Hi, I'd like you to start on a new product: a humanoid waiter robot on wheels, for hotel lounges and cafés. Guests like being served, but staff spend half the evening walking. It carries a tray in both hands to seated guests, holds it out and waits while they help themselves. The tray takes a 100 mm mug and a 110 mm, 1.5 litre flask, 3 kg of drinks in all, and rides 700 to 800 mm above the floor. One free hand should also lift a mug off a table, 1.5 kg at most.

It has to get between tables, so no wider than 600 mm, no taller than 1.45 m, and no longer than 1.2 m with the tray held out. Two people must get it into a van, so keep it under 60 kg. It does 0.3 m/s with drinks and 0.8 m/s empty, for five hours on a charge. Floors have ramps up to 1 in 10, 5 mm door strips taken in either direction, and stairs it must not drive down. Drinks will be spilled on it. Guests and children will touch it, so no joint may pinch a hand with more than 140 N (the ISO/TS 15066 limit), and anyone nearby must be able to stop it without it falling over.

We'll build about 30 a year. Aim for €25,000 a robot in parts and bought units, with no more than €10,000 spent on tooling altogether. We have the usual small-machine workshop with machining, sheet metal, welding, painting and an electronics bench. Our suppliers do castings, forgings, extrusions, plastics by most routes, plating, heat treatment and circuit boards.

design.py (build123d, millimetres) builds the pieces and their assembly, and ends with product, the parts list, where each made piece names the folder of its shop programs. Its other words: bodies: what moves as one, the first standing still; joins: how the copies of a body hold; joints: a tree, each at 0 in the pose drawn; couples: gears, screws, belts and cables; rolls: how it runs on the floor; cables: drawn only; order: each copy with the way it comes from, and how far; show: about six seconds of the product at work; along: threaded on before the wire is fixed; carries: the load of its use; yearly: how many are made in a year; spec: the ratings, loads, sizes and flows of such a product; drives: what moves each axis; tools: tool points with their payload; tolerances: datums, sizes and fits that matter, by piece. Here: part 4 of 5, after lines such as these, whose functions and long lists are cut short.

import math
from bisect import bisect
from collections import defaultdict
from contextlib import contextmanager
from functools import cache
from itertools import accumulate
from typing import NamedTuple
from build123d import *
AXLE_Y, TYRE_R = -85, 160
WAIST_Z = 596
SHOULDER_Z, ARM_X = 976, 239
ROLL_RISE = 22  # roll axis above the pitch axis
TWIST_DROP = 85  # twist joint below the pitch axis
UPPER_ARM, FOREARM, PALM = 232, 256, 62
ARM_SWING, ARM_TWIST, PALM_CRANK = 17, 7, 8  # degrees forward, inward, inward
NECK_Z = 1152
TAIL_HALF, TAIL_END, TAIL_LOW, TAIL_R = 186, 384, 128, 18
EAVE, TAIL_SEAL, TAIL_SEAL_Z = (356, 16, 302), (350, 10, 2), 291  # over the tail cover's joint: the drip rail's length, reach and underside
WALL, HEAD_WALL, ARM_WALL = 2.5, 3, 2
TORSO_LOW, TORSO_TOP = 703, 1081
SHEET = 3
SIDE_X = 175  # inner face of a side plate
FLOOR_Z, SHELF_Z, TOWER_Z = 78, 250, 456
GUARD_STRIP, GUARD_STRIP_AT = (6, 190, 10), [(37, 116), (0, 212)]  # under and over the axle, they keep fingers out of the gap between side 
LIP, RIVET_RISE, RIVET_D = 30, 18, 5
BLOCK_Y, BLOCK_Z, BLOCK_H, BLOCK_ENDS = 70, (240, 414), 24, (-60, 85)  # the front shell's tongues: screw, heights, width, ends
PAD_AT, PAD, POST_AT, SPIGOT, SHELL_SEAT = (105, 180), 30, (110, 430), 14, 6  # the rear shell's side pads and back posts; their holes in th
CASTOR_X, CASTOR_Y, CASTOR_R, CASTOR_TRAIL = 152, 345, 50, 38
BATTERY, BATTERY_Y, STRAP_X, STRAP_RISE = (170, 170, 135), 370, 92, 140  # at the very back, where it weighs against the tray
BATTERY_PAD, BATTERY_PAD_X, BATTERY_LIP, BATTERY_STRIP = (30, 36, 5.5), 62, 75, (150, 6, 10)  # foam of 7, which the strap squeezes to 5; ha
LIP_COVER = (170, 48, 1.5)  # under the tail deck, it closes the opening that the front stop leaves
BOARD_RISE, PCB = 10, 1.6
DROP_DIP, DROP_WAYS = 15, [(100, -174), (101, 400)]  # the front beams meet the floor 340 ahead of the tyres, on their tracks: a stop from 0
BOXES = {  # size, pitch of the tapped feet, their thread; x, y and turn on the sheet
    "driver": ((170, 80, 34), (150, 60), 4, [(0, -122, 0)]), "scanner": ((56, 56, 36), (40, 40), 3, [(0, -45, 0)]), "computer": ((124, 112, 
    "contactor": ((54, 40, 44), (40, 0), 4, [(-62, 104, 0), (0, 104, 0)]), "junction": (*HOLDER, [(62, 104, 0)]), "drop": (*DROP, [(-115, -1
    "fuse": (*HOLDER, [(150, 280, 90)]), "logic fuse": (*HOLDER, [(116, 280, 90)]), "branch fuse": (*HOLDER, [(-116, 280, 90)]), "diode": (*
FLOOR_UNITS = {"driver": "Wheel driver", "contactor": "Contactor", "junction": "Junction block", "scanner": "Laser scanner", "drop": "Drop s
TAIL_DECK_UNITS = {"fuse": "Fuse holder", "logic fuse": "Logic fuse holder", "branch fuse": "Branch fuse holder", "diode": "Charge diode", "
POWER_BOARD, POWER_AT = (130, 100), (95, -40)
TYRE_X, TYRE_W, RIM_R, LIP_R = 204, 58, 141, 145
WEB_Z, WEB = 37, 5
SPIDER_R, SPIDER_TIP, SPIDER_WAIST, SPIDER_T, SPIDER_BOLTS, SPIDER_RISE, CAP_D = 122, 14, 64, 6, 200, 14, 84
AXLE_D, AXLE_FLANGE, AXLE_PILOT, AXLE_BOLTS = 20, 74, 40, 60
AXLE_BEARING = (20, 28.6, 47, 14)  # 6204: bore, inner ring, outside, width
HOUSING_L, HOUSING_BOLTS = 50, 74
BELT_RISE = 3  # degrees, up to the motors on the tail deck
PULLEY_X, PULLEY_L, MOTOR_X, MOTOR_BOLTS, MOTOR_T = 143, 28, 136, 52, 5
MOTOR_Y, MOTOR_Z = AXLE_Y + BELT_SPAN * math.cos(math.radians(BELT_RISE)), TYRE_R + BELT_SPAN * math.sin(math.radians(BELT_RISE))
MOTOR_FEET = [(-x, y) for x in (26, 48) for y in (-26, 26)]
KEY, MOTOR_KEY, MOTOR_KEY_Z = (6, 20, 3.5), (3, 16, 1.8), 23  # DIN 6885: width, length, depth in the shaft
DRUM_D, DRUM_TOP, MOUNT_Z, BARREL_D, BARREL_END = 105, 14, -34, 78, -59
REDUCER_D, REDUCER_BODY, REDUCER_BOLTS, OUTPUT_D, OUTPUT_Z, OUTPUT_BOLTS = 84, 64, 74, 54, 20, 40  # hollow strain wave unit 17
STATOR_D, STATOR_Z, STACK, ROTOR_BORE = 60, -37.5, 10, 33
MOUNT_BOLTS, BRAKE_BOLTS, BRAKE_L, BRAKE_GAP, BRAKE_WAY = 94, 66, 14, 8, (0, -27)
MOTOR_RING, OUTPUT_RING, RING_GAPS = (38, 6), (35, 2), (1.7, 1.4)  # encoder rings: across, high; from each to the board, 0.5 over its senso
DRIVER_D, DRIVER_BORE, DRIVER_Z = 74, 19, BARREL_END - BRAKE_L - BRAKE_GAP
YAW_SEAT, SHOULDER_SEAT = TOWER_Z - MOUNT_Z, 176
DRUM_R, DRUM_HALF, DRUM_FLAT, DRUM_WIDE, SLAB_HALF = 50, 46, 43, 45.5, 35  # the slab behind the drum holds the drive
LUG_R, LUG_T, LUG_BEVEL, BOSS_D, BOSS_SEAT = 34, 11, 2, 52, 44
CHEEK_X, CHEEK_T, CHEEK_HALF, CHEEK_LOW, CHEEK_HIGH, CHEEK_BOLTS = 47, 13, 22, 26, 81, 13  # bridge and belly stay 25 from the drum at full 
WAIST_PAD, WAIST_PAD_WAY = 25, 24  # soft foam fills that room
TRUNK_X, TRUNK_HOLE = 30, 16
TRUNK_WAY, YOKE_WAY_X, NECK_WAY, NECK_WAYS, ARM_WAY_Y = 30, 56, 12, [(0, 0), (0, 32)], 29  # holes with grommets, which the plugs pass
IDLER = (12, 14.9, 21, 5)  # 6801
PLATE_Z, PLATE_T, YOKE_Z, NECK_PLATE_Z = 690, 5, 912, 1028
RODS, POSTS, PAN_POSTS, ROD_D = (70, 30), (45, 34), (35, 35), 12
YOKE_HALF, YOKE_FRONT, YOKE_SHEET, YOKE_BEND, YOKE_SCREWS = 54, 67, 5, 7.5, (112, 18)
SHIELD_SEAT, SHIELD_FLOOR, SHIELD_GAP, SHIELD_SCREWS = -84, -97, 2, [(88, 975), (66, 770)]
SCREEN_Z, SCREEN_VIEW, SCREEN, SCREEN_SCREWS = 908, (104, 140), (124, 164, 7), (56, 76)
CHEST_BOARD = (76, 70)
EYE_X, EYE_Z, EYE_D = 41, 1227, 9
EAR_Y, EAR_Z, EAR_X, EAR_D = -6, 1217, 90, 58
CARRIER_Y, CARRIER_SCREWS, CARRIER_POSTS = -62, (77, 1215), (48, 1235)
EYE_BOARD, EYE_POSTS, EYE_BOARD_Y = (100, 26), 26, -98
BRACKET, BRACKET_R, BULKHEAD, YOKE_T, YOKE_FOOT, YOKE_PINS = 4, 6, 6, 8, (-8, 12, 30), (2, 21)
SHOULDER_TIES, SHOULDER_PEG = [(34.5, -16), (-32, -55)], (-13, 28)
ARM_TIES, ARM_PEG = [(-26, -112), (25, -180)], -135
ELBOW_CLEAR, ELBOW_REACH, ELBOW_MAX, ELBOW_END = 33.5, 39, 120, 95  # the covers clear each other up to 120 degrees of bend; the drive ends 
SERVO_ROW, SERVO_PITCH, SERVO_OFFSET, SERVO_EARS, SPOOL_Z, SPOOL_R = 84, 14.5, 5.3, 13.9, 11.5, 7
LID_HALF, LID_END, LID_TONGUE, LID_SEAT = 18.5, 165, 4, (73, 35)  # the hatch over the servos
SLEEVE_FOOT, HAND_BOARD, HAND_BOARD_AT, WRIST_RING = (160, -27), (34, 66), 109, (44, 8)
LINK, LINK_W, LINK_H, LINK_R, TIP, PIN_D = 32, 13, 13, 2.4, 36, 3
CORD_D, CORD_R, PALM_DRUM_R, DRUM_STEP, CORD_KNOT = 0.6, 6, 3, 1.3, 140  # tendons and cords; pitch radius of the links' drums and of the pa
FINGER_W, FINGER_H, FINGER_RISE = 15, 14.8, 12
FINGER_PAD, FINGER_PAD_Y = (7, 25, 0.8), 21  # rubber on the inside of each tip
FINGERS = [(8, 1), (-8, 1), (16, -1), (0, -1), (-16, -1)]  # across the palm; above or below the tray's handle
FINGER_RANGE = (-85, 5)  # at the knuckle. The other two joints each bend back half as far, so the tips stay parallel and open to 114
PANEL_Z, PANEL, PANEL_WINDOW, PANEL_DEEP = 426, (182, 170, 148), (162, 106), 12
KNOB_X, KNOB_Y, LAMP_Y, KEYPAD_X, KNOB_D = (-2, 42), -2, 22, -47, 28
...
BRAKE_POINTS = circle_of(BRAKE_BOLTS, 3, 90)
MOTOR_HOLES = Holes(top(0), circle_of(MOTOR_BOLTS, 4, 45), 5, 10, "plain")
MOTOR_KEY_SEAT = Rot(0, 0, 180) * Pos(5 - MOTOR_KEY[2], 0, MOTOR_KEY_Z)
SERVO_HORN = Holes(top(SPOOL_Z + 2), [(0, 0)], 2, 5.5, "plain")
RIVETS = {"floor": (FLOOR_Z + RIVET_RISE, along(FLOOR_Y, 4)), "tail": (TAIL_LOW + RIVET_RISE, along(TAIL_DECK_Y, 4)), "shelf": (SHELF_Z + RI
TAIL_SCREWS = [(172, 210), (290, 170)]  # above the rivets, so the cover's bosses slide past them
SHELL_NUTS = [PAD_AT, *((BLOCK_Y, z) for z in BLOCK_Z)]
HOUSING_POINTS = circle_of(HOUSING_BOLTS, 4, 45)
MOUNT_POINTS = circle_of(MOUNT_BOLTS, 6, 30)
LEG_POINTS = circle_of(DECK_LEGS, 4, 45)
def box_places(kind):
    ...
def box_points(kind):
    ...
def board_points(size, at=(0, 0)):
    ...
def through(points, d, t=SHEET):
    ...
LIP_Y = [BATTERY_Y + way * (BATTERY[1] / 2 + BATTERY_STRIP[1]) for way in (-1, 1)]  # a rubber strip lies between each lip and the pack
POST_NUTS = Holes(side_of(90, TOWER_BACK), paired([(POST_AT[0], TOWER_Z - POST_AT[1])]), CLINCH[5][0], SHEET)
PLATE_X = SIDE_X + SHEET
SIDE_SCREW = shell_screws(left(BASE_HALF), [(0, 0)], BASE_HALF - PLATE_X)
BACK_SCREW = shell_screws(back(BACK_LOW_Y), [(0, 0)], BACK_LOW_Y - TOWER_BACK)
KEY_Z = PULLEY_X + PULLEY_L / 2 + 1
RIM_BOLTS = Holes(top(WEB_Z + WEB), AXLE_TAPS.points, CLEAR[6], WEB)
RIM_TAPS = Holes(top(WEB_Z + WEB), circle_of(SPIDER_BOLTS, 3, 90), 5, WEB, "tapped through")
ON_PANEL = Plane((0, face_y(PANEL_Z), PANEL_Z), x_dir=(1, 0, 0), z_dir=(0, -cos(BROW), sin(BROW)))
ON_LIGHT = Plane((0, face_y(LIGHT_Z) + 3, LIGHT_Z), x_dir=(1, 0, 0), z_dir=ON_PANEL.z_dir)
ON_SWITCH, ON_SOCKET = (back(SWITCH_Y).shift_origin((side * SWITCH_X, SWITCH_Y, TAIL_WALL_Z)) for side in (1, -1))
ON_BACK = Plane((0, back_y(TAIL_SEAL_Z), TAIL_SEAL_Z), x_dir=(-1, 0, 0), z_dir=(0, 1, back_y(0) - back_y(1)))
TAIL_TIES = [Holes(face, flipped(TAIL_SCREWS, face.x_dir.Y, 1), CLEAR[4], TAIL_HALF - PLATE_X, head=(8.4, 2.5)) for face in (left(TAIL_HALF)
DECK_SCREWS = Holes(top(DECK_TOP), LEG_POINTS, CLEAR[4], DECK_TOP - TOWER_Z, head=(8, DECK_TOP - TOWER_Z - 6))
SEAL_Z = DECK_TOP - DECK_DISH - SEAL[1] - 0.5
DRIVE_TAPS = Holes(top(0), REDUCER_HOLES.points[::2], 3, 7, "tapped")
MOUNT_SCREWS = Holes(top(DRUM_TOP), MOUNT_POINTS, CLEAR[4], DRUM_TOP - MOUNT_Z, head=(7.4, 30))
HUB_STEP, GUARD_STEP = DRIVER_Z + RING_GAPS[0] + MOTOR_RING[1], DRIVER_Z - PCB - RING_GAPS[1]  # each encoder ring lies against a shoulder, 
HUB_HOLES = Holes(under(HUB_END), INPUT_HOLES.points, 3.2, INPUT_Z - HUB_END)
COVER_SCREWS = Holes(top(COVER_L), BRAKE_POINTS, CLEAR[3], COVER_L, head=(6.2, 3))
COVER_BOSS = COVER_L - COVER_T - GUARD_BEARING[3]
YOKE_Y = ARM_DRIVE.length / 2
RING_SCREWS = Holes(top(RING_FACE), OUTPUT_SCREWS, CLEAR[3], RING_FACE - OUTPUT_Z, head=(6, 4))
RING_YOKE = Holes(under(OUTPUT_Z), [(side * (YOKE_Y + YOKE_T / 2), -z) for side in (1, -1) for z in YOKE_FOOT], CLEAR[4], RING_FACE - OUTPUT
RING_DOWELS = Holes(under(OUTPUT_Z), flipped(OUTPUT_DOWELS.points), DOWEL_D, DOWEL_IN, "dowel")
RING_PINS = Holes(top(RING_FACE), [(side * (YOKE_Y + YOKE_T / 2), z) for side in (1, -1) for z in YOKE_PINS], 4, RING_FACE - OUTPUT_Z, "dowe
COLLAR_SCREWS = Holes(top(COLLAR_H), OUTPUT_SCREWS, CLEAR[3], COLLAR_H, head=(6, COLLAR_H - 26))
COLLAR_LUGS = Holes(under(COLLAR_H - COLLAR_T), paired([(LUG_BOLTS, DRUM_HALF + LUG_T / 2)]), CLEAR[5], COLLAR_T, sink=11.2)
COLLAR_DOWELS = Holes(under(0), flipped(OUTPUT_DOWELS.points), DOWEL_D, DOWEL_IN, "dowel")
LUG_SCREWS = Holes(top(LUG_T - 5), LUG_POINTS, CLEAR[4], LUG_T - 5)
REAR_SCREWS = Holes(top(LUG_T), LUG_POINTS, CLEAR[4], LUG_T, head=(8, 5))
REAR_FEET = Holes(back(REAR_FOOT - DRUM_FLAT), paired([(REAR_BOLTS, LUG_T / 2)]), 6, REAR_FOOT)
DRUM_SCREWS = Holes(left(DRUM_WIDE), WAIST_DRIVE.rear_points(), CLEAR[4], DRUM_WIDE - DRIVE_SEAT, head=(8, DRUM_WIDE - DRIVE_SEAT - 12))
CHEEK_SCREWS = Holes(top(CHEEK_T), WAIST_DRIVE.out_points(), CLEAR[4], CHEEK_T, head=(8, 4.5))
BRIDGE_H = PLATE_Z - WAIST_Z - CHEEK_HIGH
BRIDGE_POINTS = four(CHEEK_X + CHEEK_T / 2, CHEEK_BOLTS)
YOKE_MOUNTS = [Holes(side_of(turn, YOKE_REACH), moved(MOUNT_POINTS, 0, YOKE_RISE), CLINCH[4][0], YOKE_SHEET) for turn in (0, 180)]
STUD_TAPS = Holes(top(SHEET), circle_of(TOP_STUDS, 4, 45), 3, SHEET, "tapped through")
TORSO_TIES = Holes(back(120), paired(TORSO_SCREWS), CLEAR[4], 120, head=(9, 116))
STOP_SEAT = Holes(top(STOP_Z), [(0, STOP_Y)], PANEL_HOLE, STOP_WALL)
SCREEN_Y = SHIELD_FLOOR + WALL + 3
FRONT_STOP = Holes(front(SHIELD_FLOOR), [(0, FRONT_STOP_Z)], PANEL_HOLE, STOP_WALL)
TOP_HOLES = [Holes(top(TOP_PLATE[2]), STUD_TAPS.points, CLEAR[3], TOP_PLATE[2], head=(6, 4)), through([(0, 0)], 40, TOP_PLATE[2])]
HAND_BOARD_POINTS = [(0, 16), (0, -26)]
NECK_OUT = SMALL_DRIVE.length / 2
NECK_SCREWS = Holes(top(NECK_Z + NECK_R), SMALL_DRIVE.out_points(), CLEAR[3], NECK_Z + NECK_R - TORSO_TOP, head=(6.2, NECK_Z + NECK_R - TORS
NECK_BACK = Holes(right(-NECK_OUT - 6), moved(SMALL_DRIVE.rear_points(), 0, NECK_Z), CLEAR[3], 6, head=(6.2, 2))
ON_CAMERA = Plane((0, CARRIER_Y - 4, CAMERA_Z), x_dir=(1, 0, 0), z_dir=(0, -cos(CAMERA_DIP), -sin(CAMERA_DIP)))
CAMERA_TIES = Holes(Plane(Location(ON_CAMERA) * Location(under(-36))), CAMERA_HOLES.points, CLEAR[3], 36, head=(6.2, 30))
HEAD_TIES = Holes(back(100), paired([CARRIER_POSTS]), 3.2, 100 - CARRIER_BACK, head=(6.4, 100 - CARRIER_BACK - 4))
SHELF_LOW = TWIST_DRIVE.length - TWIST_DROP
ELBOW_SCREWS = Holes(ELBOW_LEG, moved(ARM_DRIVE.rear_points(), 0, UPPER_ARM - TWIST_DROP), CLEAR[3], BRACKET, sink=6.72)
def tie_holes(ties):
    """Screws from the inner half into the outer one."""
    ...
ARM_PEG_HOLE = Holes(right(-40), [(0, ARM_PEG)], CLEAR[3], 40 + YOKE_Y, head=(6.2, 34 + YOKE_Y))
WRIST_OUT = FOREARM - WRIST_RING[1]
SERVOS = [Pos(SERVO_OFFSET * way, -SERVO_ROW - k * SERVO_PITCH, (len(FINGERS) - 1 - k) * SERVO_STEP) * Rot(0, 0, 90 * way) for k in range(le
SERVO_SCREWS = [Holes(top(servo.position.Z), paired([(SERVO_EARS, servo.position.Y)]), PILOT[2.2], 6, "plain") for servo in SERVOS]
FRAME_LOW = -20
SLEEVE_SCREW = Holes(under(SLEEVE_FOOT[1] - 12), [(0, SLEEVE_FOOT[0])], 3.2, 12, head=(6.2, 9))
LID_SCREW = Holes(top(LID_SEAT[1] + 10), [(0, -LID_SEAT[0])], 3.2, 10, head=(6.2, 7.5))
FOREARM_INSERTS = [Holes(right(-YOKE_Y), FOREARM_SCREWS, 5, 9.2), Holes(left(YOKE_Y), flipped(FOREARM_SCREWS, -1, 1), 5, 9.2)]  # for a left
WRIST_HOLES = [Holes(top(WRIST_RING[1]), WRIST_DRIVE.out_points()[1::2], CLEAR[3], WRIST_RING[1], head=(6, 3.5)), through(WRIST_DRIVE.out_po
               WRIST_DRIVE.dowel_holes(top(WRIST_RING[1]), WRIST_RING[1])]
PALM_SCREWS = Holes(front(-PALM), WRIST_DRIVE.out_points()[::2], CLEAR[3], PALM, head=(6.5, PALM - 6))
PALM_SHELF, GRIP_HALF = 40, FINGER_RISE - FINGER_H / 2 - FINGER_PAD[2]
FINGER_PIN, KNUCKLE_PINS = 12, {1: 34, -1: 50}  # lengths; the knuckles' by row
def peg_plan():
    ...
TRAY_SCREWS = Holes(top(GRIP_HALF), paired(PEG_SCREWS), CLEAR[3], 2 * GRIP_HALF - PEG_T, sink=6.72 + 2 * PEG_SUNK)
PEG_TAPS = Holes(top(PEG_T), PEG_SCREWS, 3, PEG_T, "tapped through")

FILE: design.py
def make_tray():
    """z = 0 is the level of the hands."""
    grip, (x0, x1), (y0, y1) = GRIP_HALF, HANDLE_X, HANDLE_Y
    with BuildPart() as tray:
        for less, mode in ((0, Mode.ADD), (3, Mode.SUBTRACT)):
            for z, size in ((TRAY_LOW + less, TRAY_FOOT), (TRAY_RIM, TRAY)):
                with BuildSketch(top(z)):
                    with Locations((0, TRAY_Y)):
                        RectangleRounded(size[0] - 2 * less, size[1] - 2 * less, 20 - less)
            loft(mode=mode)
        with BuildSketch(front(TRAY_Y - 90)):  # the front rim dips in the middle
            Polygon(*both_sides([(112, TRAY_RIM - 5), (118, TRAY_RIM + 1)]), align=None)
        extrude(amount=30, mode=Mode.SUBTRACT)
        for side in (1, -1):
            block(side * 140, side * 180, y0 - 4, -330, -FINGER_RISE - FINGER_H / 2 - 1.5, 0, Mode.SUBTRACT)  # room for the lower fingers
            block(side * x0, side * x1, y0, y1, -grip, grip)
            for y, z, inner, outer in ((y0, -grip, x0, x1), (y0 - 26, TRAY_LOW + 9, x0 + 6, x0 + 15)):
                with BuildSketch(front(y)):
                    with Locations((side * (inner + outer) / 2, z + grip)):
                        Rectangle(outer - inner, 2 * grip)
            loft()
            with BuildSketch(front(y1)):
                Polygon(*[(side * x, z) for x, z in ((x0 + 1, grip), (134, grip), (131.5, TRAY_LOW + 1), (140, TRAY_LOW + 1), (140, -grip), (x0 + 1, -grip))][::side], align=None)
            extrude(amount=26)
            block(side * (PEG[3][0] - PEG_PLAY), side * (x1 + 1), PEG[3][1] - PEG_PLAY, y1, -grip, PEG_T - grip, Mode.SUBTRACT)  # rebate for the tongue
        drill(TRAY_SCREWS)
    return tray.part


def make_tray_tongue():
    with BuildPart() as tongue:
        extrude(peg_plan(), amount=PEG_T)
        fillet(tongue.edges().filter_by(Axis.Z), 3)
        drill(PEG_TAPS)
    return tongue.part


# ================================================================ layout: where each copy stands, what it moves with, and how it gets there
PLACES, BODIES, STEPS = defaultdict(list), defaultdict(list), [[]]
JOINS, JOINTS, COUPLES, DRIVES, TOOLS, WHEELS = [], [], [], [], [], []
SIDES = {1: "left", -1: "right"}
X, Y, Z = Vector(1, 0, 0), Vector(0, 1, 0), Vector(0, 0, 1)
FLIP, ORIGIN = Rot(0, 180, 0), Location()


def copies(piece, shape):
    return [place * shape for place in PLACES[piece]]


def normal(place):
    return Plane(place).z_dir


def lay(piece, body, *places):
    """Places copies of a piece and gives their names."""
    names = [f"{piece}-{len(PLACES[piece]) + k + 1}" for k in range(len(places))]
    PLACES[piece] += [Location(place) if isinstance(place, Plane) else place for place in places]
    BODIES[body] += names
    return names


def bring(names, *moves):
    """One step of the order; the moves lead from the place outward."""
    STEPS[-1].append({"put": names, "from": tuple(moves[0].normalized()), "travel": moves[0].length} if len(moves) == 1 else {"put": names, "path": [tuple(move) for move in moves]} if moves else {"put": names})
    return names


def put(piece, body, place, *moves):
    return bring(lay(piece, body, place), *moves)[0]


def along_axis(piece, body, places, travel):
    """Copies that come in along their own z."""
    return bring(lay(piece, body, *places), normal(places[0]) * travel)


def screws(size, body, place, holes, lift=0):
    return along_axis(size, body, [place * seat for seat in holes.seats(lift)], float(size.split("x")[-1]) + 4)


def spots(face, points):
    return Holes(face, points, 0, 0)


def join(how, host, *names):
    JOINS.extend([name, host, how] for name in names)


def clinch(piece, host, place, face, points):
    """Self-clinching: pressed in until the sheet flows into an undercut, which is not drawn."""
    join("press", host, *along_axis(piece, next(body for body, names in BODIES.items() if host in names), [place * seat for seat in spots(face, points).seats()], -14 if "Standoff" in piece else 6))


def clinch_behind(piece, host, place, holes):
    """Nuts on the far side of a sheet's holes."""
    clinch(piece, host, place * Location(holes.face), under(-holes.depth), flipped(holes.points))


def diamond_pin(body, host, face, point):
    """Its lands stand across the line to the joint's axis."""
    join("press", host, *along_axis("Diamond pin", body, [face * Pos(*point) * Rot(0, 0, math.degrees(math.atan2(point[1], point[0])))], 12))


def dowels(body, output, face, points):
    join("press", output, *along_axis("Dowel", body, [face * Pos(*points[0], -DOWEL_IN)], 12))
    diamond_pin(body, output, face, points[1])


def locating_pins(body, host, place, holes):
    """Pressed into the bare piece on an anvil; their heads slip into the reducer's output."""
    join("press", host, *along_axis("Locating pin", body, [place * holes.seats()[0]], 12))
    diamond_pin(body, host, place * Location(holes.face), holes.points[1])


@contextmanager
def bench(name, *moves):
    """What is built aside, and then brought in as one."""
    STEPS.append([])
    yield
    steps = STEPS.pop()
    STEPS[-1].append({"group": name, "steps": steps})
    bring(["@" + name], *moves)


def hinge(name, on, moves, place, span=None, way=1):
    JOINTS.append({"name": name, "type": "hinge", "on": on, "moves": moves, "at": tuple(place.position), "axis": tuple(normal(place) * way), **({"range": span} if span else {})})
    return name


def drive(joint, by, rated, peak, speed, brake):
    DRIVES.append({"joint": joint, "by": by, "rated": rated, "peak": peak, "speed": speed, "brake": brake})


def actuator(kind, fixed, moving, place, turned, *moves):
    return bring(lay(f"{kind} case", fixed, place) + lay(f"{kind} output", moving, turned), *moves)


def bearing(kind, fixed, moving, place, move):
    return bring(lay(f"{kind} outer ring", fixed, place) + lay(f"{kind} inner ring", moving, place), move)


def drive_module(joint, fixed, moving, at, turned, speed):
    """Reducer, motor, brake, encoders and driver in their housing."""
    out, rotor, brake = normal(at), f"{joint} rotor", at * Pos(0, 0, BARREL_END)
    housing = put("Drive housing", fixed, at)
    stator = put("Stator", fixed, at * Pos(0, 0, STATOR_Z), out * 75)
    _, output, shaft = bring(lay("Reducer case", fixed, at) + lay("Reducer output", moving, turned) + lay("Reducer input", rotor, at), out * 60)
    screws("ISO4762 M3x12", fixed, at, spots(REDUCER_HOLES.face, DRIVE_TAPS.points))
    with bench(rotor, out * -50):
        hub = put("Rotor hub", rotor, at)
        magnets = put("Rotor", rotor, at * Pos(0, 0, STATOR_Z + 0.5), out * -45)
    join("glue", shaft, *screws("ISO4762 M3x45", rotor, at, HUB_HOLES))  # thread lock
    bring(lay("Brake body", fixed, brake) + lay("Brake disc", rotor, brake), out * -30)
    join("glue", hub, magnets, put("Motor encoder ring", rotor, at * Pos(0, 0, HUB_STEP - MOTOR_RING[1]), out * -12))
    join("glue", output, tube := put("Guard tube", moving, turned, out * 120))
    along_axis("Board spacer", fixed, spots(Plane(brake * Pos(0, 0, -BRAKE_L) * FLIP), BRAKE_POINTS).seats(), 20)
    put("Joint board", fixed, at * Pos(0, 0, DRIVER_Z) * FLIP, out * -20)
    join("glue", tube, put("Output encoder ring", moving, at * Pos(0, 0, GUARD_STEP - OUTPUT_RING[1]), out * -12))
    with bench(f"{joint} cover", out * -30):
        lid = put("Drive cover", fixed, cover := brake * Pos(0, 0, -BRAKE_L) * FLIP)
        join("glue", lid, bearing("Guard bearing", fixed, moving, cover * Pos(0, 0, COVER_BOSS), out * 25)[0])
    screws("ISO4762 M3x40", fixed, cover, COVER_SCREWS)
    join("glue", housing, stator)
    COUPLES.append({"follows": rotor, "drive": joint, "ratio": -100, "between": [shaft, output], "unit": True})
    drive(joint, [stator, magnets], 24, 42, speed, True)  # peak: 3.3 A x 0.17 N m/A x 100 x 0.75


# ---------------------------------------------------------------- chassis and wheel drives
AT_FLOOR, AT_TAIL, AT_SHELF, AT_TOWER, AT_YAW = Pos(0, 0, FLOOR_Z), Pos(0, 0, TAIL_LOW), Pos(0, 0, SHELF_Z), Pos(0, 0, TOWER_Z) * FLIP, Pos(0, 0, YAW_SEAT)


def on_axle(side, x, y=AXLE_Y, z=TYRE_R):
    return toward((side * x, y, z), (side, 0, 0))


def cased_units(kind, piece, sheet):
    below = kind == "scanner" or "drop" in kind
    along_axis(piece, "base", [sheet * place * (FLIP if below else Pos(0, 0, SHEET)) for place in box_places(kind)], 12)
    screws(f"ISO7380 M{BOXES[kind][2]}x8", "base", sheet, spots(top(SHEET), box_points(kind)) if below else spots(under(0), flipped(box_points(kind))))


def circuit_board(piece, body, host, sheet, size, at=(0, 0)):
    clinch("Standoff", host, sheet, top(0), board_points(size, at))
    put(piece, body, sheet * Pos(*at, BOARD_RISE), Z * 20)
    screws("ISO7380 M3x6", body, sheet, spots(top(BOARD_RISE + PCB), board_points(size, at)))


def wheel_drive(side):
    """The axle is the foremost support. With a full tray 55 kg stand 110 behind it and 460 high: 59 N m upright, 68 in the lean of travel, and the castors lift at 128 or 149 N of braking.
    The driver's rearward limit and the spring brake (0.14 N m x 60) both give 8.4 N m a wheel, 105 N in all: 1.9 m/s2 on the level, twice the 54 N of a ramp of 1 in 10.
    Down that ramp it runs at 0.5 m/s and stops in 135. Creeping backward in the lean of travel, the driver may give 9.6 N m a wheel, 120 N in all, to climb a strip."""
    wheel, shaft, out = f"{SIDES[side]} wheel", f"{SIDES[side]} wheel motor", X * side
    seat, axle, turned = on_axle(side, SIDE_X + SHEET), on_axle(side, 0), Rot(0, 0, 90 - 90 * side)
    with bench(f"{wheel} bearing unit", out * 60):
        put("Bearing housing", "base", seat)
        bearing("Axle bearing", "base", wheel, seat * Pos(0, 0, HOUSING_L - AXLE_BEARING[3]), out * 25)
        spindle = put("Axle", wheel, axle, out * 100)
        put("Bearing spacer", wheel, seat * Pos(0, 0, 12), out * -60)
        bearing("Axle bearing", "base", wheel, seat * Pos(0, 0, 12 - AXLE_BEARING[3]), out * -55)
    screws("ISO7380 M6x10", "base", seat, spots(under(-SHEET), HOUSING_POINTS))
    put("Pulley spacer", wheel, on_axle(side, PULLEY_X + PULLEY_L), out * -40)
    pulley = on_axle(side, PULLEY_X)
    put("Key", wheel, on_axle(side, KEY_Z) * Pos(AXLE_D / 2 - KEY[2], 0, 0), Y * 12)
    large = put("Wheel pulley", wheel, pulley, out * -40)
    put("Axle washer", wheel, pulley * FLIP, out * -10)
    join("glue", spindle, *screws("ISO4762 M6x16", wheel, pulley, spots(under(-3), [(0, 0)])))  # thread lock
    foot, motor = Pos(side * (MOTOR_X + MOTOR_T), MOTOR_Y, TAIL_LOW + SHEET) * turned, mirrored(on_axle(1, MOTOR_X, MOTOR_Y, MOTOR_Z), side)
    rise = Rot(0, 0, side * BELT_RISE)
    with bench(shaft, Z * 30):
        put("Motor bracket", "base", foot)
        pair = bring(lay("Wheel motor", "base", motor) + lay("Wheel motor shaft", shaft, motor * rise), out * -45)
        screws("ISO7380 M5x12", "base", motor, MOTOR_HOLES, MOTOR_T)
        put("Motor key", shaft, motor * rise * MOTOR_KEY_SEAT, Plane(motor * rise).x_dir * -10)
        small = put("Motor pulley", shaft, hub := motor * rise * Pos(0, 0, PULLEY_X - MOTOR_X), out * 40)
        join("glue", small, *along_axis("Set screw", shaft, [hub * Pos(0, 0, 4) * Location(left(10.5))], 10))  # thread lock
    belt = lay("Belt", "base", on_axle(side, PULLEY_X + 18) * rise)
    STEPS[-1].append({"put": belt, "in_place": "wound"})  # an endless belt, slipped over both pulleys with the motor slid forward
    screws("ISO7380 M5x10", "base", foot, spots(under(-SHEET), MOTOR_FEET))
    hinge(wheel, "base", wheel, axle, way=side)
    hinge(shaft, "base", shaft, motor, way=side)
    COUPLES.append({"follows": shaft, "drive": wheel, "between": [small, large], "belt": belt[0]})
    drive(wheel, pair, 10, 30, 288, True)


def castor(side):
    at, fork, wheel = Pos(side * CASTOR_X, CASTOR_Y, TAIL_LOW), f"{SIDES[side]} castor fork", f"{SIDES[side]} castor wheel"
    axle = at * toward((0, CASTOR_TRAIL, CASTOR_R - TAIL_LOW), X)
    tyre = bring(lay("Castor stem", "base", at) + lay("Castor fork", fork, at) + lay("Castor wheel", wheel, axle), Z * -30)[2]
    put("Castor nut", "base", at * Pos(0, 0, SHEET), Z * 20)
    hinge(fork, "base", fork, at)
    WHEELS.append([hinge(wheel, fork, wheel, axle), tyre])


def side_plate(side):
    with bench(f"{SIDES[side]} side plate", X * 30 * side):
        plate = put("Side plate", "base", left(side * (SIDE_X + SHEET / 2) - SHEET / 2))
        join("press", plate, *along_axis("Clinch nut M5", "base", [toward((side * SIDE_X, y, z), X * -side) for y, z in SHELL_NUTS], 6))
        join("press", plate, *along_axis("Clinch nut M4", "base", [toward((side * SIDE_X, y, z), X * -side) for y, z in TAIL_SCREWS], 6))
        join("glue", plate, *bring(lay("Guard strip", "base", *(Pos(side * (PLATE_X + GUARD_STRIP[0] / 2), y, z) for y, z in GUARD_STRIP_AT)), X * 10 * side))


def rivets(*members):
    for side in SIDES:
        along_axis("Rivet", "base", [toward((side * PLATE_X, y, RIVETS[kind][0]), X * side) for kind in members for y in RIVETS[kind][1]], 12)


def battery():
    pack, ties = AT_TAIL * Pos(0, BATTERY_Y, SHEET), paired([(STRAP_X, 0)])
    along_axis("Battery spacer", "base", [pack * Pos(*point) for point in ties], 20)
    screws("ISO7380 M5x12", "base", pack, spots(under(-SHEET), ties))
    put("Battery", "base", pack, Z * 160)
    with bench("battery strap", Z * 20):
        bar = put("Battery strap", "base", strap := pack * Pos(0, 0, STRAP_RISE))
        join("glue", bar, *along_axis("Battery pad", "base", [strap * Pos(x, y, -BATTERY_PAD[2] / 2) for x, y in paired([(BATTERY_PAD_X, 0)])], -10))
    screws("ISO7380 M5x12", "base", strap, through(ties, 0))


def panel_unit(piece, body, place, wall, *nut_moves):
    put(piece, body, place, normal(place) * 50)
    put("Ring nut", body, place * Pos(0, 0, -wall) * FLIP, *(nut_moves or [normal(place) * -45]))


def chassis():
    grommets = lambda sheet, way: along_axis("Middle grommet", "base", [sheet * Pos(x, y, SHEET) for x, y in paired([way])], 12)
    join("press", put("Floor pan", "base", AT_FLOOR), *grommets(AT_FLOOR, DROP_WAYS[0]))
    for kind, piece in FLOOR_UNITS.items():
        cased_units(kind, piece, AT_FLOOR)
    for side in SIDES:
        side_plate(side)
    rivets("floor")
    with bench("tail deck", Y * 240):
        join("press", deck := put("Tail deck", "base", AT_TAIL), *grommets(AT_TAIL, DROP_WAYS[1]))
        for y, way in zip(LIP_Y, (1, -1)):
            join("glue", deck, put("Battery strip", "base", AT_TAIL * Pos(0, y + way * BATTERY_STRIP[1] / 2, LIP - BATTERY_STRIP[2]), Y * 10 * way))
        join("glue", deck, put("Lip cover", "base", AT_TAIL * Pos(0, LIP_Y[0] - LIP / 2, -LIP_COVER[2] / 2), Z * -10))
        for side in SIDES:
            castor(side)
        panel_unit("Main switch", "base", Location(ON_SWITCH), SHEET)
        panel_unit("Charge socket", "base", Location(ON_SOCKET), SHEET)
        for kind, piece in TAIL_DECK_UNITS.items():
            cased_units(kind, piece, AT_TAIL)
    rivets("tail")
    for side in SIDES:
        wheel_drive(side)
    with bench("shelf", Y * -320):
        circuit_board("Power board", "base", put("Shelf", "base", AT_SHELF), AT_SHELF, POWER_BOARD, POWER_AT)
        cased_units("computer", "Computer", AT_SHELF)
    with bench("tower", Z * 120):
        tower = put("Tower bridge", "base", AT_TOWER)
        clinch("Clinch nut M4", tower, AT_TOWER, top(SHEET), MOUNT_POINTS + LEG_POINTS)
        clinch_behind("Clinch nut M5", tower, AT_TOWER, POST_NUTS)
        with bench("waist yaw drive", Z * 80):
            drive_module("waist yaw", "base", "waist", AT_YAW, AT_YAW, 45)
        screws("ISO4762 M4x25", "base", AT_YAW, MOUNT_SCREWS)
    rivets("shelf", "tower")
    battery()
    hinge("waist yaw", "base", "waist", AT_YAW, (-90, 90))
    hinge("waist yaw rotor", "base", "waist yaw rotor", AT_YAW)


# ---------------------------------------------------------------- covers of the base; wheels
def control_panel():
    at, out = Location(ON_PANEL), ON_PANEL.z_dir
    panel = put("Control panel", "base", at)
    for x, name, colour in zip(KNOB_X, ("volume knob", "mode knob"), ("Red", "Green")):
        pot = at * Pos(x, KNOB_Y, -PANEL_DEEP - WALL)
        shaft = bring(lay("Potentiometer", "base", pot) + lay("Potentiometer shaft", name, pot), out * -25)[1]
        put("Potentiometer nut", "base", pot * Pos(0, 0, WALL), out * 20)
        join("glue", shaft, put("Knob", name, pot * Pos(0, 0, 3.5), out * 20))
        join("glue", panel, put(f"{colour} lamp", "base", at * Pos(x, LAMP_Y, -PANEL_DEEP - WALL - 1), out * -15))
        hinge(name, "base", name, pot, (-135, 135))
    join("glue", panel, put("Key pad", "base", at * Pos(KEYPAD_X, KNOB_Y, -PANEL_DEEP), out * 20))
    return panel


def base_covers():
    """Each shell drops clear of the deck and then slides off, with the robot on its wheels."""
    blocks = {side: [Pos(0, BLOCK_Y, z) * turn for z in BLOCK_Z] for side, turn in ((1, ORIGIN), (-1, FLIP))}
    pads = {1: Pos(0, *PAD_AT), -1: Pos(0, *PAD_AT) * FLIP}
    backs = [Pos(x, 0, z) for x, z in paired([POST_AT])]
    with bench("base front", Z * -6, Y * -420):
        shell = put("Base front", "base", ORIGIN)
        for side in SIDES:
            join("glue", shell, *bring(lay("Shell block", "base", *blocks[side]), X * -30 * side))
        with bench("control panel", ON_PANEL.z_dir * 40):
            join("glue", shell, control_panel())
        join("glue", shell, put("Name plate", "base", ORIGIN, Y * -20))
    for side in SIDES:
        along_axis("ISO7380 M5x12", "base", [place * SIDE_SCREW.seats()[0] for place in blocks[side]], 30)
    with bench("base rear", Z * -4, Y * 500):
        shell = put("Base rear", "base", ORIGIN)
        for side in SIDES:
            join("glue", shell, put("Shell pad", "base", pads[side], X * -30 * side), put("Seam strip", "base", Rot(0, 0, 90 - 90 * side), (X * side + Z) * -20))
        join("glue", shell, *bring(lay("Shell post", "base", *backs), Y * -30))
        join("glue", shell, *bring(lay("Grip cup left", "base", ORIGIN) + lay("Grip cup right", "base", ORIGIN), Z * -60))
        join("glue", shell, put("Drip rail", "base", ORIGIN, Y * 20), put("Tail seal", "base", Location(ON_BACK) * Pos(0, 0, TAIL_SEAL[2] / 2), Y * 25))
    for side in SIDES:
        along_axis("ISO7380 M5x12", "base", [pads[side] * SIDE_SCREW.seats()[0]], 30)
    along_axis("ISO7380 M5x12", "base", [place * BACK_SCREW.seats()[0] for place in backs], 80)


def tail_cover():
    """Under it lie the battery, its fuses and the wheel motors."""
    put("Tail cover", "base", ORIGIN, Y * 340)
    for ties in TAIL_TIES:
        screws("ISO7380 M4x12", "base", ORIGIN, ties)


def raised_deck():
    with bench("deck", Z * 110):
        deck = put("Deck", "base", ORIGIN)
        join("press", deck, put("Shaft seal", "base", Pos(0, 0, SEAL_Z), Z * 25))
        join("glue", deck, put("Light bar", "base", ON_LIGHT, ON_LIGHT.z_dir * 15), put("Light trim", "base", ON_LIGHT, ON_LIGHT.z_dir * 10))
    screws("ISO4762 M4x12", "base", ORIGIN, DECK_SCREWS)

def wheel(side):
    name, out, at = f"{SIDES[side]} wheel", X * side, mirrored(on_axle(1, TYRE_X), side)
    spider = at * Pos(0, 0, WEB_Z + WEB + SPIDER_RISE)
    with bench(name, out * 70):
        rim = put("Rim", name, at)
        join("press", rim, tyre := put("Tyre", name, at, out * -75))  # levered over the inner lip
        join("glue", rim, tyre)
    join("glue", next(copy for copy in BODIES[name] if copy.startswith("Axle-")), *screws("ISO7380 M6x12", name, at, RIM_BOLTS))  # thread lock
    along_axis("Spider spacer", name, [at * seat for seat in RIM_TAPS.seats()], 30)
    star = put("Spider", name, spider, out * 20)
    join("glue", rim, *screws("ISO7380 M5x25", name, spider, through(RIM_TAPS.points, 0, SPIDER_T)))  # thread lock
    join("glue", star, put("Hub cap", name, spider * Pos(0, 0, SPIDER_T), out * 20))
    WHEELS.insert(0, [name, tyre])


# ---------------------------------------------------------------- waist and torso
AT_COLLAR, AT_WAIST, AT_PLATE, AT_YOKE, AT_NECK_PLATE = AT_YAW * Pos(0, 0, OUTPUT_Z), Pos(0, 0, WAIST_Z), Pos(0, 0, PLATE_Z), Pos(0, 0, YOKE_Z), Pos(0, 0, NECK_PLATE_Z)
AT_NECK, AT_HEAD = Pos(0, 0, TORSO_TOP), Location(Plane((NECK_OUT, 0, NECK_Z), x_dir=-Z, z_dir=X))


def waist():
    lug, rear = (AT_WAIST * Location(face) for face in (front(-DRUM_HALF), back(DRUM_HALF)))
    cheeks = [AT_WAIST * Location(face) for face in (right(-CHEEK_X), left(CHEEK_X))]
    with bench("collar", Z * 50):
        locating_pins("waist", put("Collar", "waist", AT_COLLAR), AT_COLLAR, COLLAR_DOWELS)
        name = put("Waist lug", "waist", lug, Z * 20)
        screws("ISO10642 M5x16", "waist", AT_COLLAR, COLLAR_LUGS)
    screws("ISO4762 M3x30", "waist", AT_COLLAR, COLLAR_SCREWS)
    with bench("waist drum", Y * 3, Z * 100):
        put("Waist drum", "waist", AT_WAIST)
        pair = actuator("Waist drive", "waist", "torso", cheeks[0] * Rot(0, 0, 180), cheeks[0], X * -80)
        screws("ISO4762 M4x20", "waist", AT_WAIST, DRUM_SCREWS)
        dowels("torso", pair[1], cheeks[0], WAIST_DRIVE.dowel_points())
        put("Drive cheek", "torso", cheeks[0], X * -20)
        screws("ISO4762 M4x16", "torso", cheeks[0], CHEEK_SCREWS)
        bearing("Idler bearing", "waist", "torso", AT_WAIST * Location(left(DRUM_WIDE - IDLER[3])), X * 15)
        with bench("idler cheek", X * 20):
            join("press", put("Idler cheek", "torso", cheeks[1]), put("Idler pin", "torso", cheeks[1] * Pos(0, 0, -7), X * -20))
    screws("ISO4762 M4x10", "waist", lug, LUG_SCREWS)
    join("glue", name, put("Waist boss", "waist", lug * Pos(0, 0, LUG_T), Y * -15))  # with silicone: it is prised off to reach the screws
    put("Rear lug", "waist", rear, Y * 20)
    screws("ISO4762 M4x10", "waist", rear, REAR_SCREWS)
    screws("ISO4762 M5x16", "waist", rear, REAR_FEET)
    hinge("waist pitch", "waist", "torso", cheeks[1], (-10, 20))
    drive("waist pitch", pair, 50, 110, 20, True)


def shoulder_seat(side):
    return toward((side * SHOULDER_SEAT, 0, SHOULDER_Z), X * side)


def ring_place(side):
    return mirrored(AT_SHOULDER * Location(left(SHOULDER_SEAT - ARM_X)), side)


def torso_frame():
    with bench("waist bridge", Z * 40):
        bridge = put("Waist bridge", "torso", AT_PLATE * Pos(0, 0, -BRIDGE_H))
        join("glue", bridge, put("Waist pad", "torso", AT_PLATE * Pos(0, 0, -BRIDGE_H - WAIST_PAD), Z * -20))
    with bench("torso plate", Z * 40):
        plate = put("Torso plate", "torso", AT_PLATE)
        join("press", plate, *along_axis("Large grommet", "torso", [AT_PLATE * Pos(TRUNK_X, 0, PLATE_T)], 12))
        along_axis("Torso rod", "torso", [AT_PLATE * Pos(x, y, PLATE_T) for x, y in four(*RODS)], 20)
        screws("ISO7380 M6x16", "torso", AT_PLATE, spots(under(0), four(*RODS)))
        put("Belly pan", "torso", ORIGIN, Z * -50)
        screws("TAPPING 4.2x13", "torso", AT_PLATE, spots(top(PLATE_T), four(*PAN_POSTS)))
    screws("ISO4762 M6x30", "torso", AT_PLATE, spots(top(PLATE_T), BRIDGE_POINTS))
    with bench("shoulder bridge", Z * 20):
        bridge = put("Shoulder bridge", "torso", AT_YOKE)
        join("press", bridge, *along_axis("Large grommet", "torso", [AT_YOKE * Pos(YOKE_WAY_X, 0, YOKE_SHEET)], 12))
        circuit_board("Chest board", "torso", bridge, AT_YOKE, CHEST_BOARD)
        for mount in YOKE_MOUNTS:
            clinch_behind("Clinch nut M4", bridge, AT_YOKE, mount)
        for side, hand in SIDES.items():
            with bench(f"{hand} shoulder drive", X * 80 * side):
                drive_module(f"{hand} shoulder pitch", "torso", f"{hand} shoulder", shoulder_seat(side), ring_place(side), 60)
            screws("ISO4762 M4x25", "torso", shoulder_seat(side), MOUNT_SCREWS)
        along_axis("Neck rod", "torso", [AT_YOKE * Pos(x, y, YOKE_SHEET) for x, y in four(*POSTS)], 20)
        screws("ISO7380 M6x16", "torso", AT_YOKE, spots(under(0), four(*POSTS)))
    screws("ISO7380 M6x16", "torso", AT_YOKE, through(four(*RODS), 0, YOKE_SHEET))
    with bench("neck plate", Z * 20):
        plate = put("Neck plate", "torso", AT_NECK_PLATE)
        join("press", plate, *along_axis("Middle grommet", "torso", [AT_NECK_PLATE * Pos(*point) * FLIP for point in NECK_WAYS], 12))
        pair = actuator("Small drive", "torso", "neck", AT_NECK, AT_NECK, Z * 20)
        screws("ISO4762 M3x8", "torso", AT_NECK, SMALL_DRIVE.rear_holes(), SHEET)
        along_axis("Hexagon standoff", "torso", [AT_NECK_PLATE * seat for seat in STUD_TAPS.seats()], 15)
    screws("ISO7380 M6x16", "torso", AT_NECK_PLATE, through(four(*POSTS), 0))
    put("Top plate", "torso", AT_NECK, Z * 20)
    screws("ISO4762 M3x12", "torso", AT_NECK, TOP_HOLES[0])
    hinge("neck yaw", "torso", "neck", AT_NECK, (-90, 90))
    drive("neck yaw", pair, 3, 6, 90, False)


def torso_covers():
    with bench("torso front", Y * -130):
        put("Torso front", "torso", ORIGIN)
        with bench("chest screen", Y * -40):
            put("Chest bezel", "torso", ORIGIN)
            put("Screen", "torso", screen := Location(front(SCREEN_Y)) * Pos(0, SCREEN_Z), Y * 25)
            screws("TAPPING 2.2x6.5", "torso", screen, spots(under(-2), four(*SCREEN_SCREWS)))
            panel_unit("Stop button", "torso", FRONT_STOP.seats()[0], FRONT_STOP.depth)
        screws("TAPPING 2.9x9.5", "torso", ORIGIN, spots(back(SHIELD_SEAT + 3), paired(SHIELD_SCREWS)))
    along_axis("TAPPING 4.2x16", "torso", [AT_YOKE * seat for seat in spots(back(YOKE_SHEET - YOKE_FRONT), paired([YOKE_SCREWS])).seats()], 160)
    with bench("torso rear", Y * 130):
        put("Torso rear", "torso", ORIGIN)
        panel_unit("Stop button", "torso", STOP_SEAT.seats()[0], STOP_SEAT.depth, Z * -36, Y * -130)
    screws("TAPPING 4.2x16", "torso", ORIGIN, TORSO_TIES)


def head():
    put("Neck", "neck", ORIGIN, Z * 20)
    screws("ISO4762 M3x12", "neck", ORIGIN, NECK_SCREWS)
    pair = actuator("Small drive", "neck", "head", AT_HEAD, AT_HEAD, X * 60)
    screws("ISO4762 M3x10", "neck", ORIGIN, NECK_BACK)
    with bench("head carrier", X * 30):
        put("Head carrier", "head", ORIGIN)
        put("Depth camera", "head", ON_CAMERA, ON_CAMERA.z_dir * 20)
        screws("ISO4762 M3x10", "head", ORIGIN, CAMERA_TIES)
        put("Eye board", "head", eyes := Location(front(EYE_BOARD_Y)) * Pos(0, EYE_Z), Y * -15)
        screws("TAPPING 2.9x9.5", "head", eyes, spots(top(PCB), paired([(EYE_POSTS, 0)])))
    screws("ISO4762 M3x12", "head", AT_HEAD, SMALL_DRIVE.out_holes(), 6)
    with bench("head front", Y * -170):
        shell = put("Head front", "head", ORIGIN)
        join("glue", shell, visor := put("Visor", "head", ORIGIN, Y * -40), put("Visor rim", "head", ORIGIN, Y * -40))
        join("glue", visor, *along_axis("Eye", "head", [Location(front(EYE_BOARD_Y - 7)) * Pos(x, z) for x, z in paired([(EYE_X, EYE_Z)])], 25))
        for side in SIDES:
            ear = toward((side * EAR_X, EAR_Y, EAR_Z), X * side)
            join("glue", shell, put("Speaker", "head", ear, X * 20 * side), put("Ear", "head", ear, X * 20 * side))
    screws("TAPPING 2.9x13", "head", ORIGIN, spots(back(CARRIER_Y + 4), paired([CARRIER_SCREWS])))
    put("Head rear", "head", ORIGIN, Y * 70)
    screws("TAPPING 2.9x13", "head", ORIGIN, HEAD_TIES)
    hinge("neck pitch", "neck", "head", AT_HEAD, (-20, 20))
    drive("neck pitch", pair, 3, 6, 60, False)


# ---------------------------------------------------------------- arms and hands
AT_ROLL = AT_SHOULDER * Location(Plane((0, YOKE_Y, ROLL_RISE), x_dir=Z, z_dir=Y))
AT_TWIST = AT_ARM * Location(Plane((0, 0, -TWIST_DROP), x_dir=Y, z_dir=-Z))
AT_ELBOW = AT_FOREARM * Location(Plane((-YOKE_Y, 0, 0), x_dir=-Z, z_dir=-X))
AT_CUFF = AT_WRIST * Location(front(WRIST_RING[1]))
ELBOW_BEND = 90 - ELBOW_LIFT
SPOOL_RATIO, CURL = CORD_R / SPOOL_R, -PALM_DRUM_R / CORD_R
DIGITS = ["outer thumb", "inner thumb", "outer finger", "middle finger", "inner finger"]


def digit(name, k, hand, at):
    """Root, middle link and tip, on the knuckle's pin. With 0.32 N m a tip presses with 6.7 N when shut, 8 on a glass of 70 and 16 on a flask of 110.
    Two thumbs against three fingers, on rubber with a friction of 0.8, so hold 21, 26 and 52 N."""
    x, row = FINGERS[k]
    names = [f"{name} {part}" for part in ("root", "middle", "tip")]
    places = [at(AT_KNUCKLES * Pos(x, -LINK * n, row * FINGER_RISE)) for n in range(3)]
    ahead, across = -Plane(places[0]).y_dir, Plane(places[0]).x_dir
    with bench(name, ahead * 20):
        for n, (piece, body, place) in enumerate(zip(("Finger root", "Finger link", "Finger tip"), names, places)):
            with bench(body, *[ahead * 20] * (n > 0)):
                link = put(piece, body, place)
                join("glue", link, cover := put("Finger sleeve", body, place, ahead * -40))
                if piece == "Finger tip":
                    join("glue", cover, put("Finger pad", body, place * Pos(0, -FINGER_PAD_Y, -row * (FINGER_H + FINGER_PAD[2]) / 2), normal(place) * -10 * row))
            if n:
                join("press", before, put("Finger pin", names[n - 1], place * Location(left(-FINGER_PIN / 2)), across * 18))
                COUPLES.append({"follows": body, "drive": name, "ratio": CURL, "cable": True})  # by the two cords of the link before it
            hinge(body if n else name, names[n - 1] if n else hand, body, place * Location(left(0)), sorted(CURL * end for end in FINGER_RANGE) if n else FINGER_RANGE, row)
            if not n:  # it closes fully once the digits that face it have opened
                JOINTS[-1]["after"] = {f"{hand.split()[0]} {other}": FINGER_RANGE[0] for other, (_, facing) in zip(DIGITS, FINGERS) if facing != row}
            before = link
    COUPLES.append({"follows": f"{name} spool", "drive": name, "ratio": SPOOL_RATIO, "cable": True})


def forearm(side, hand, at):
    """Frame, wrist drive, finger servos, spools and hand board."""
    body, frame = f"{hand} forearm", at(AT_FOREARM)
    join("press", put("Forearm frame", body, frame), *along_axis("Insert", body, [at(AT_FOREARM * seat) for seat in FOREARM_INSERTS[0].seats()], 12))  # knurled and melted in
    pair = actuator("Wrist drive", body, f"{hand} hand", wrist := frame * Location(front(-WRIST_OUT)), at(AT_CUFF), normal(wrist) * 20)
    screws("ISO4762 M3x12", body, wrist, WRIST_DRIVE.rear_holes(), BULKHEAD)
    dowels(f"{hand} hand", pair[1], at(AT_CUFF), WRIST_DRIVE.dowel_points())
    servos = [bring(lay("Finger servo", body, frame * place) + lay("Finger servo output", f"{hand} {name} spool", frame * place), normal(frame) * 35) for name, place in zip(DIGITS, SERVOS)]
    along_axis("TAPPING 2.2x6.5", body, [frame * seat for holes in SERVO_SCREWS for seat in holes.seats(2)], 11)
    for name, place, servo in zip(DIGITS, SERVOS, servos):
        spool, place = f"{hand} {name} spool", frame * place
        along_axis("Spool", spool, [place * Pos(0, 0, SPOOL_Z)], 10)
        along_axis("ISO7089 M2", spool, [place * SERVO_HORN.seats(1.8)[0]], 10)
        screws("ISO4762 M2x6", spool, place, SERVO_HORN, 2.1)
        hinge(spool, body, spool, place)
        drive(f"{hand} {name}", servo, 0.32, 0.9, 90, False)  # 0.44 N m x 6 / 7, less 15 % in the sheath
    put("Hand board", body, board_at := frame * Pos(0, -HAND_BOARD_AT, FRAME_LOW - 3) * FLIP, normal(frame) * -15)
    screws("TAPPING 2.2x6.5", body, board_at, spots(top(PCB), HAND_BOARD_POINTS))
    hinge(f"{hand} wrist", body, f"{hand} hand", at(AT_CUFF), (-90, 90), side)
    drive(f"{hand} wrist", pair, 3, 6, 90, False)


def hand_on(hand, at):
    body, cuff = f"{hand} hand", at(AT_CUFF)
    put("Forearm sleeve", f"{hand} forearm", at(AT_FOREARM), normal(cuff) * 240)
    screws("TAPPING 2.9x9.5", f"{hand} forearm", at(AT_FOREARM), SLEEVE_SCREW)
    put("Wrist ring", body, cuff, normal(cuff) * 15)
    screws("ISO4762 M3x10", body, cuff, WRIST_HOLES[0])
    palm = put(f"Palm {hand}", body, at(AT_WRIST), normal(cuff) * 15)
    screws("ISO4762 M3x20", body, at(AT_WRIST), PALM_SCREWS)
    for k, name in enumerate(DIGITS):
        digit(f"{hand} {name}", k, body, at)
    for (row, length), piece in zip(KNUCKLE_PINS.items(), ("Thumb pin", "Knuckle pin")):
        join("press", palm, *along_axis(piece, body, [at(AT_KNUCKLES * Pos(0, 0, row * FINGER_RISE) * Location(left(-length / 2)))], length + 10))
    put("Forearm lid", f"{hand} forearm", frame := at(AT_FOREARM), Plane(frame).y_dir * (LID_TONGUE + 1), normal(frame) * 40)  # once the tendons are taut
    screws("TAPPING 2.9x9.5", f"{hand} forearm", frame, LID_SCREW)
    TOOLS.append({"on": palm, "at": tuple(at(AT_KNUCKLES * Pos(0, -2 * LINK, 0)).position), "payload_kg": 1.5})


def cover_halves(name, hand, body, place, out, ties, side):
    put(f"{name} inner {hand}", body, place, out * -50)
    put(f"{name} outer {hand}", body, place, out * 50)
    along_axis("TAPPING 2.9x13", body, [place * mirrored(seat, side) for seat in tie_holes(ties)[0].seats()], 45)


def arm(side):
    hand, at = SIDES[side], lambda place: mirrored(place, side)
    shoulder, top_, upper, fore = (f"{hand} {link}" for link in ("shoulder", "arm top", "upper arm", "forearm"))
    roll, twist, elbow, out = at(AT_ROLL), at(AT_TWIST), at(AT_ELBOW), X * side
    with bench(f"{hand} shoulder ring", out * 20):
        ring = put("Shoulder ring", shoulder, ring_place(side))
        locating_pins(shoulder, ring, ring_place(side), RING_DOWELS)
        yoke = put("Shoulder yoke", shoulder, roll if side > 0 else roll * Pos(0, 0, YOKE_T) * FLIP, out * 20)
        along_axis("ISO4762 M4x12", shoulder, [at(ring_place(1) * seat) for seat in RING_YOKE.seats()[:3]], 16)
        join("press", ring, *along_axis("Yoke dowel", shoulder, [at(ring_place(1) * seat) for seat in RING_PINS.seats(-6)[:2]], -20))  # both holes are first reamed through the ring's back into the yoke
    screws("ISO4762 M3x10", shoulder, ring_place(side), RING_SCREWS)
    with bench(f"{hand} arm", out * 70):
        bracket = put("Shoulder bracket", top_, shelf := at(AT_SHOULDER * Pos(0, 0, SHELF_LOW)))
        join("press", bracket, *along_axis("Twist grommet", top_, [shelf * Pos(0, y, BRACKET) for y in (0, ARM_WAY_Y)], 12))
        twister = actuator("Twist drive", top_, upper, case := at(AT_SHOULDER * Pos(0, 0, -TWIST_DROP) * FLIP), twist, normal(twist) * 20)
        screws("ISO4762 M3x10", top_, case, TWIST_DRIVE.rear_holes(), BRACKET)
        roller = actuator("Arm drive", top_, shoulder, case := at(AT_ROLL * Rot(0, 0, 90)), roll, normal(roll) * 20)
        screws("ISO7380 M3x10", top_, case, ARM_DRIVE.rear_holes(), BRACKET)
        cover_halves("Shoulder", hand, top_, at(AT_SHOULDER), out, SHOULDER_TIES, side)
        along_axis("TAPPING 2.9x9.5", top_, [at(AT_SHOULDER * Pos(*SHOULDER_PEG, SHELF_LOW) * FLIP)], 14)
        dowels(upper, twister[1], twist, TWIST_DRIVE.dowel_points())
        bracket = put("Elbow bracket", upper, twist, normal(twist) * 20)
        join("press", bracket, *along_axis("Twist grommet", upper, [twist * Pos(0, 0, BRACKET)], 12))
        screws("ISO4762 M3x10", upper, twist, TWIST_DRIVE.out_holes(), BRACKET)
        bender = actuator("Arm drive", upper, fore, at(AT_ARM * Pos(0, 0, -UPPER_ARM) * Location(right(-YOKE_Y))), elbow, normal(elbow) * 20)
        screws("ISO10642 M3x10", upper, twist, ELBOW_SCREWS)
        dowels(fore, bender[1], elbow, ARM_DRIVE.dowel_points())
        cover_halves("Arm", hand, upper, at(AT_ARM), -normal(elbow), ARM_TIES, side)
        along_axis("ISO4762 M3x10", upper, [at(AT_ARM * ARM_PEG_HOLE.seats()[0])], 60)
        with bench(f"{hand} forearm", normal(elbow) * 30):
            forearm(side, hand, at)
            plate = put("Forearm plate", fore, elbow, normal(elbow) * 15)
            along_axis("ISO7380 M4x10", fore, [at(AT_FOREARM * seat) for seat in FOREARM_INSERTS[0].seats(BRACKET)], 14)
        screws("ISO7380 M3x10", fore, elbow, ARM_DRIVE.out_holes(), BRACKET)
        join("glue", plate, put("Elbow cap", fore, elbow, normal(elbow) * 15))  # with silicone: it is prised off to reach the screws
        hand_on(hand, at)
    join("glue", yoke, *along_axis("Pull dowel", shoulder, [roll * Pos(x, y, -DOWEL_IN) for x, y in ARM_DRIVE.dowel_points()], 30))
    screws("ISO4762 M3x14", shoulder, roll, ARM_DRIVE.out_holes(), YOKE_T)
    hinge(f"{hand} shoulder pitch", "torso", shoulder, shoulder_seat(side), (-30 - ARM_SWING, 110 - ARM_SWING), -side)
    hinge(f"{hand} shoulder pitch rotor", "torso", f"{hand} shoulder pitch rotor", shoulder_seat(side), way=-side)
    drive(hinge(f"{hand} shoulder roll", shoulder, top_, roll, (0, 80), -side), roller, 14, 36, 60, True)
    drive(hinge(f"{hand} arm twist", top_, upper, twist, (-60 - ARM_TWIST, 60 - ARM_TWIST), side), twister, 10, 20, 90, False)
    # Beyond 95 degrees of bend the gap to the upper arm is under 25, so the drive ends it there. It reads its torque from the twist between its two encoders, and closes at 15 degrees a second
    # with 9 N m at most, which is 114 N in the gap against the 140 allowed. If it meets more, or is stopped while it closes, it opens by 10 degrees in the second before its brake closes.
    # With the tray in both hands the brake stays shut.
    drive(hinge(f"{hand} elbow", upper, fore, elbow, (-ELBOW_BEND, ELBOW_END - ELBOW_BEND), side), bender, 14, 36, 60, True)


def tray():
    level = Pos(0, 0, AT_KNUCKLES.position.Z)
    floor = level * Pos(0, 0, TRAY_LOW + 3)
    with bench("tray", Y * -200):
        dish = put("Tray", "tray", level)
        put("Tray tongue", "tray", level * Pos(0, 0, -GRIP_HALF), X * 40)
        put("Tray tongue", "tray", level * Pos(0, 0, PEG_T - GRIP_HALF) * FLIP, X * -40)
        screws("ISO10642 M3x6", "tray", level, TRAY_SCREWS, -PEG_SUNK)
    join("rests", dish, put("Mug", "tray", floor * Pos(*MUG_AT) * Rot(0, 0, -62), Z * 40), flask := put("Flask", "tray", floor * Pos(*FLASK_AT), Z * 40))
    join("press", flask, put("Flask lid", "tray", floor * Pos(*FLASK_AT, 226) * Rot(0, 0, -90), Z * 20))  # the lid is screwed on
    JOINTS.append({"name": "tray", "type": "slide", "on": "left hand", "moves": "tray", "at": (0, TRAY_Y, level.position.Z), "axis": (0, -1, 0), "range": (0, 200), "loose": True})  # it sits in both palms, and the thumbs hold it there


chassis()
raised_deck()
wheel(1)
wheel(-1)
waist()
torso_frame()
head()
arm(1)
arm(-1)
base_covers()  # the covers go on last, and so come off first
tail_cover()
torso_covers()
tray()


# ================================================================ cables
CABLES = []
BEND = 3.15  # radius of a bend, in diameters


def cable(d, finish, *runs):
    """Straight runs with rounded corners. Each run is a body, a frame, and points in that frame."""
    stops = [(body, (frame * Pos(point)).position) for body, frame, *points in runs for point in points]
    ways = [(b[1] - a[1]).normalized() for a, b in zip(stops, stops[1:])]
    way = [(*stops[0], ways[0])]
    for (body, corner), come, go in zip(stops[1:], ways, ways[1:]):
        lead = BEND * d * tan(come.get_angle(go) / 2)
        way += [(body, corner - come * lead, come), (body, corner + go * lead, go)] if lead > 0.1 * d else [(body, corner, (come + go).normalized())]
    CABLES.append({"d": d, "finish": f"{finish} rubber", "through": [[body, tuple(point), tuple(heading)] for body, point, heading in [*way, (*stops[-1], ways[-1])]]})


def two_cores(d, apart, *runs):
    """A red and a black wire side by side."""
    for way, finish in ((1, "red"), (-1, "black")):
        cable(d, finish, *((body, Pos(apart * way * (d / 2 + 0.1)) * frame, *points) for body, frame, *points in runs))


def plug(kind, name, place, body, rise):
    """A run that leaves a board's plug straight up."""
    x, y = PLUGS[kind][name]
    return body, place, (x, y, PCB), (x, y, PCB + rise)


def into(run):
    return *run[:2], *run[:1:-1]


def module_leads(body, at):
    """Phases and Hall sensors, and the brake; gives the run into the module's own plug."""
    place, plugs, stator = at * Pos(0, 0, DRIVER_Z) * FLIP, PLUGS["joint"], DRIVER_Z - STATOR_Z + STACK + 6.5
    for x, d, finish, name in ((0, 1.4, "red", "motor"), (1.6, 1.4, "yellow", "motor"), (3.2, 1.4, "black", "motor"), (6, 1.8, "grey", "halls")):
        cable(d, finish, (body, place, (x, BRAKE_WAY[1] + 1, stator), (x, BRAKE_WAY[1] + 1, -3), (*plugs[name], 0)))
    cable(2, "blue", (body, place, (*plugs["brake"], -BRAKE_GAP), (*plugs["brake"], 0)))
    return into(plug("joint", "bus", place, body, 32))


def stud(kind, end, rise=0, copy=0, aside=0):
    """A point over one of a cased unit's two terminals."""
    (x, _, z), sheet = BOXES[kind][0], AT_FLOOR if kind in FLOOR_UNITS else AT_TAIL
    return tuple((sheet * box_places(kind)[copy] * Pos(end * x / 4, aside, SHEET + z + rise)).position)


def fixed(*points):
    return "base", ORIGIN, *points


def power(name, rise=34, aside=0):
    return plug("power", name, AT_SHELF * Pos(POWER_AT[0] + aside, POWER_AT[1], BOARD_RISE), "base", rise)
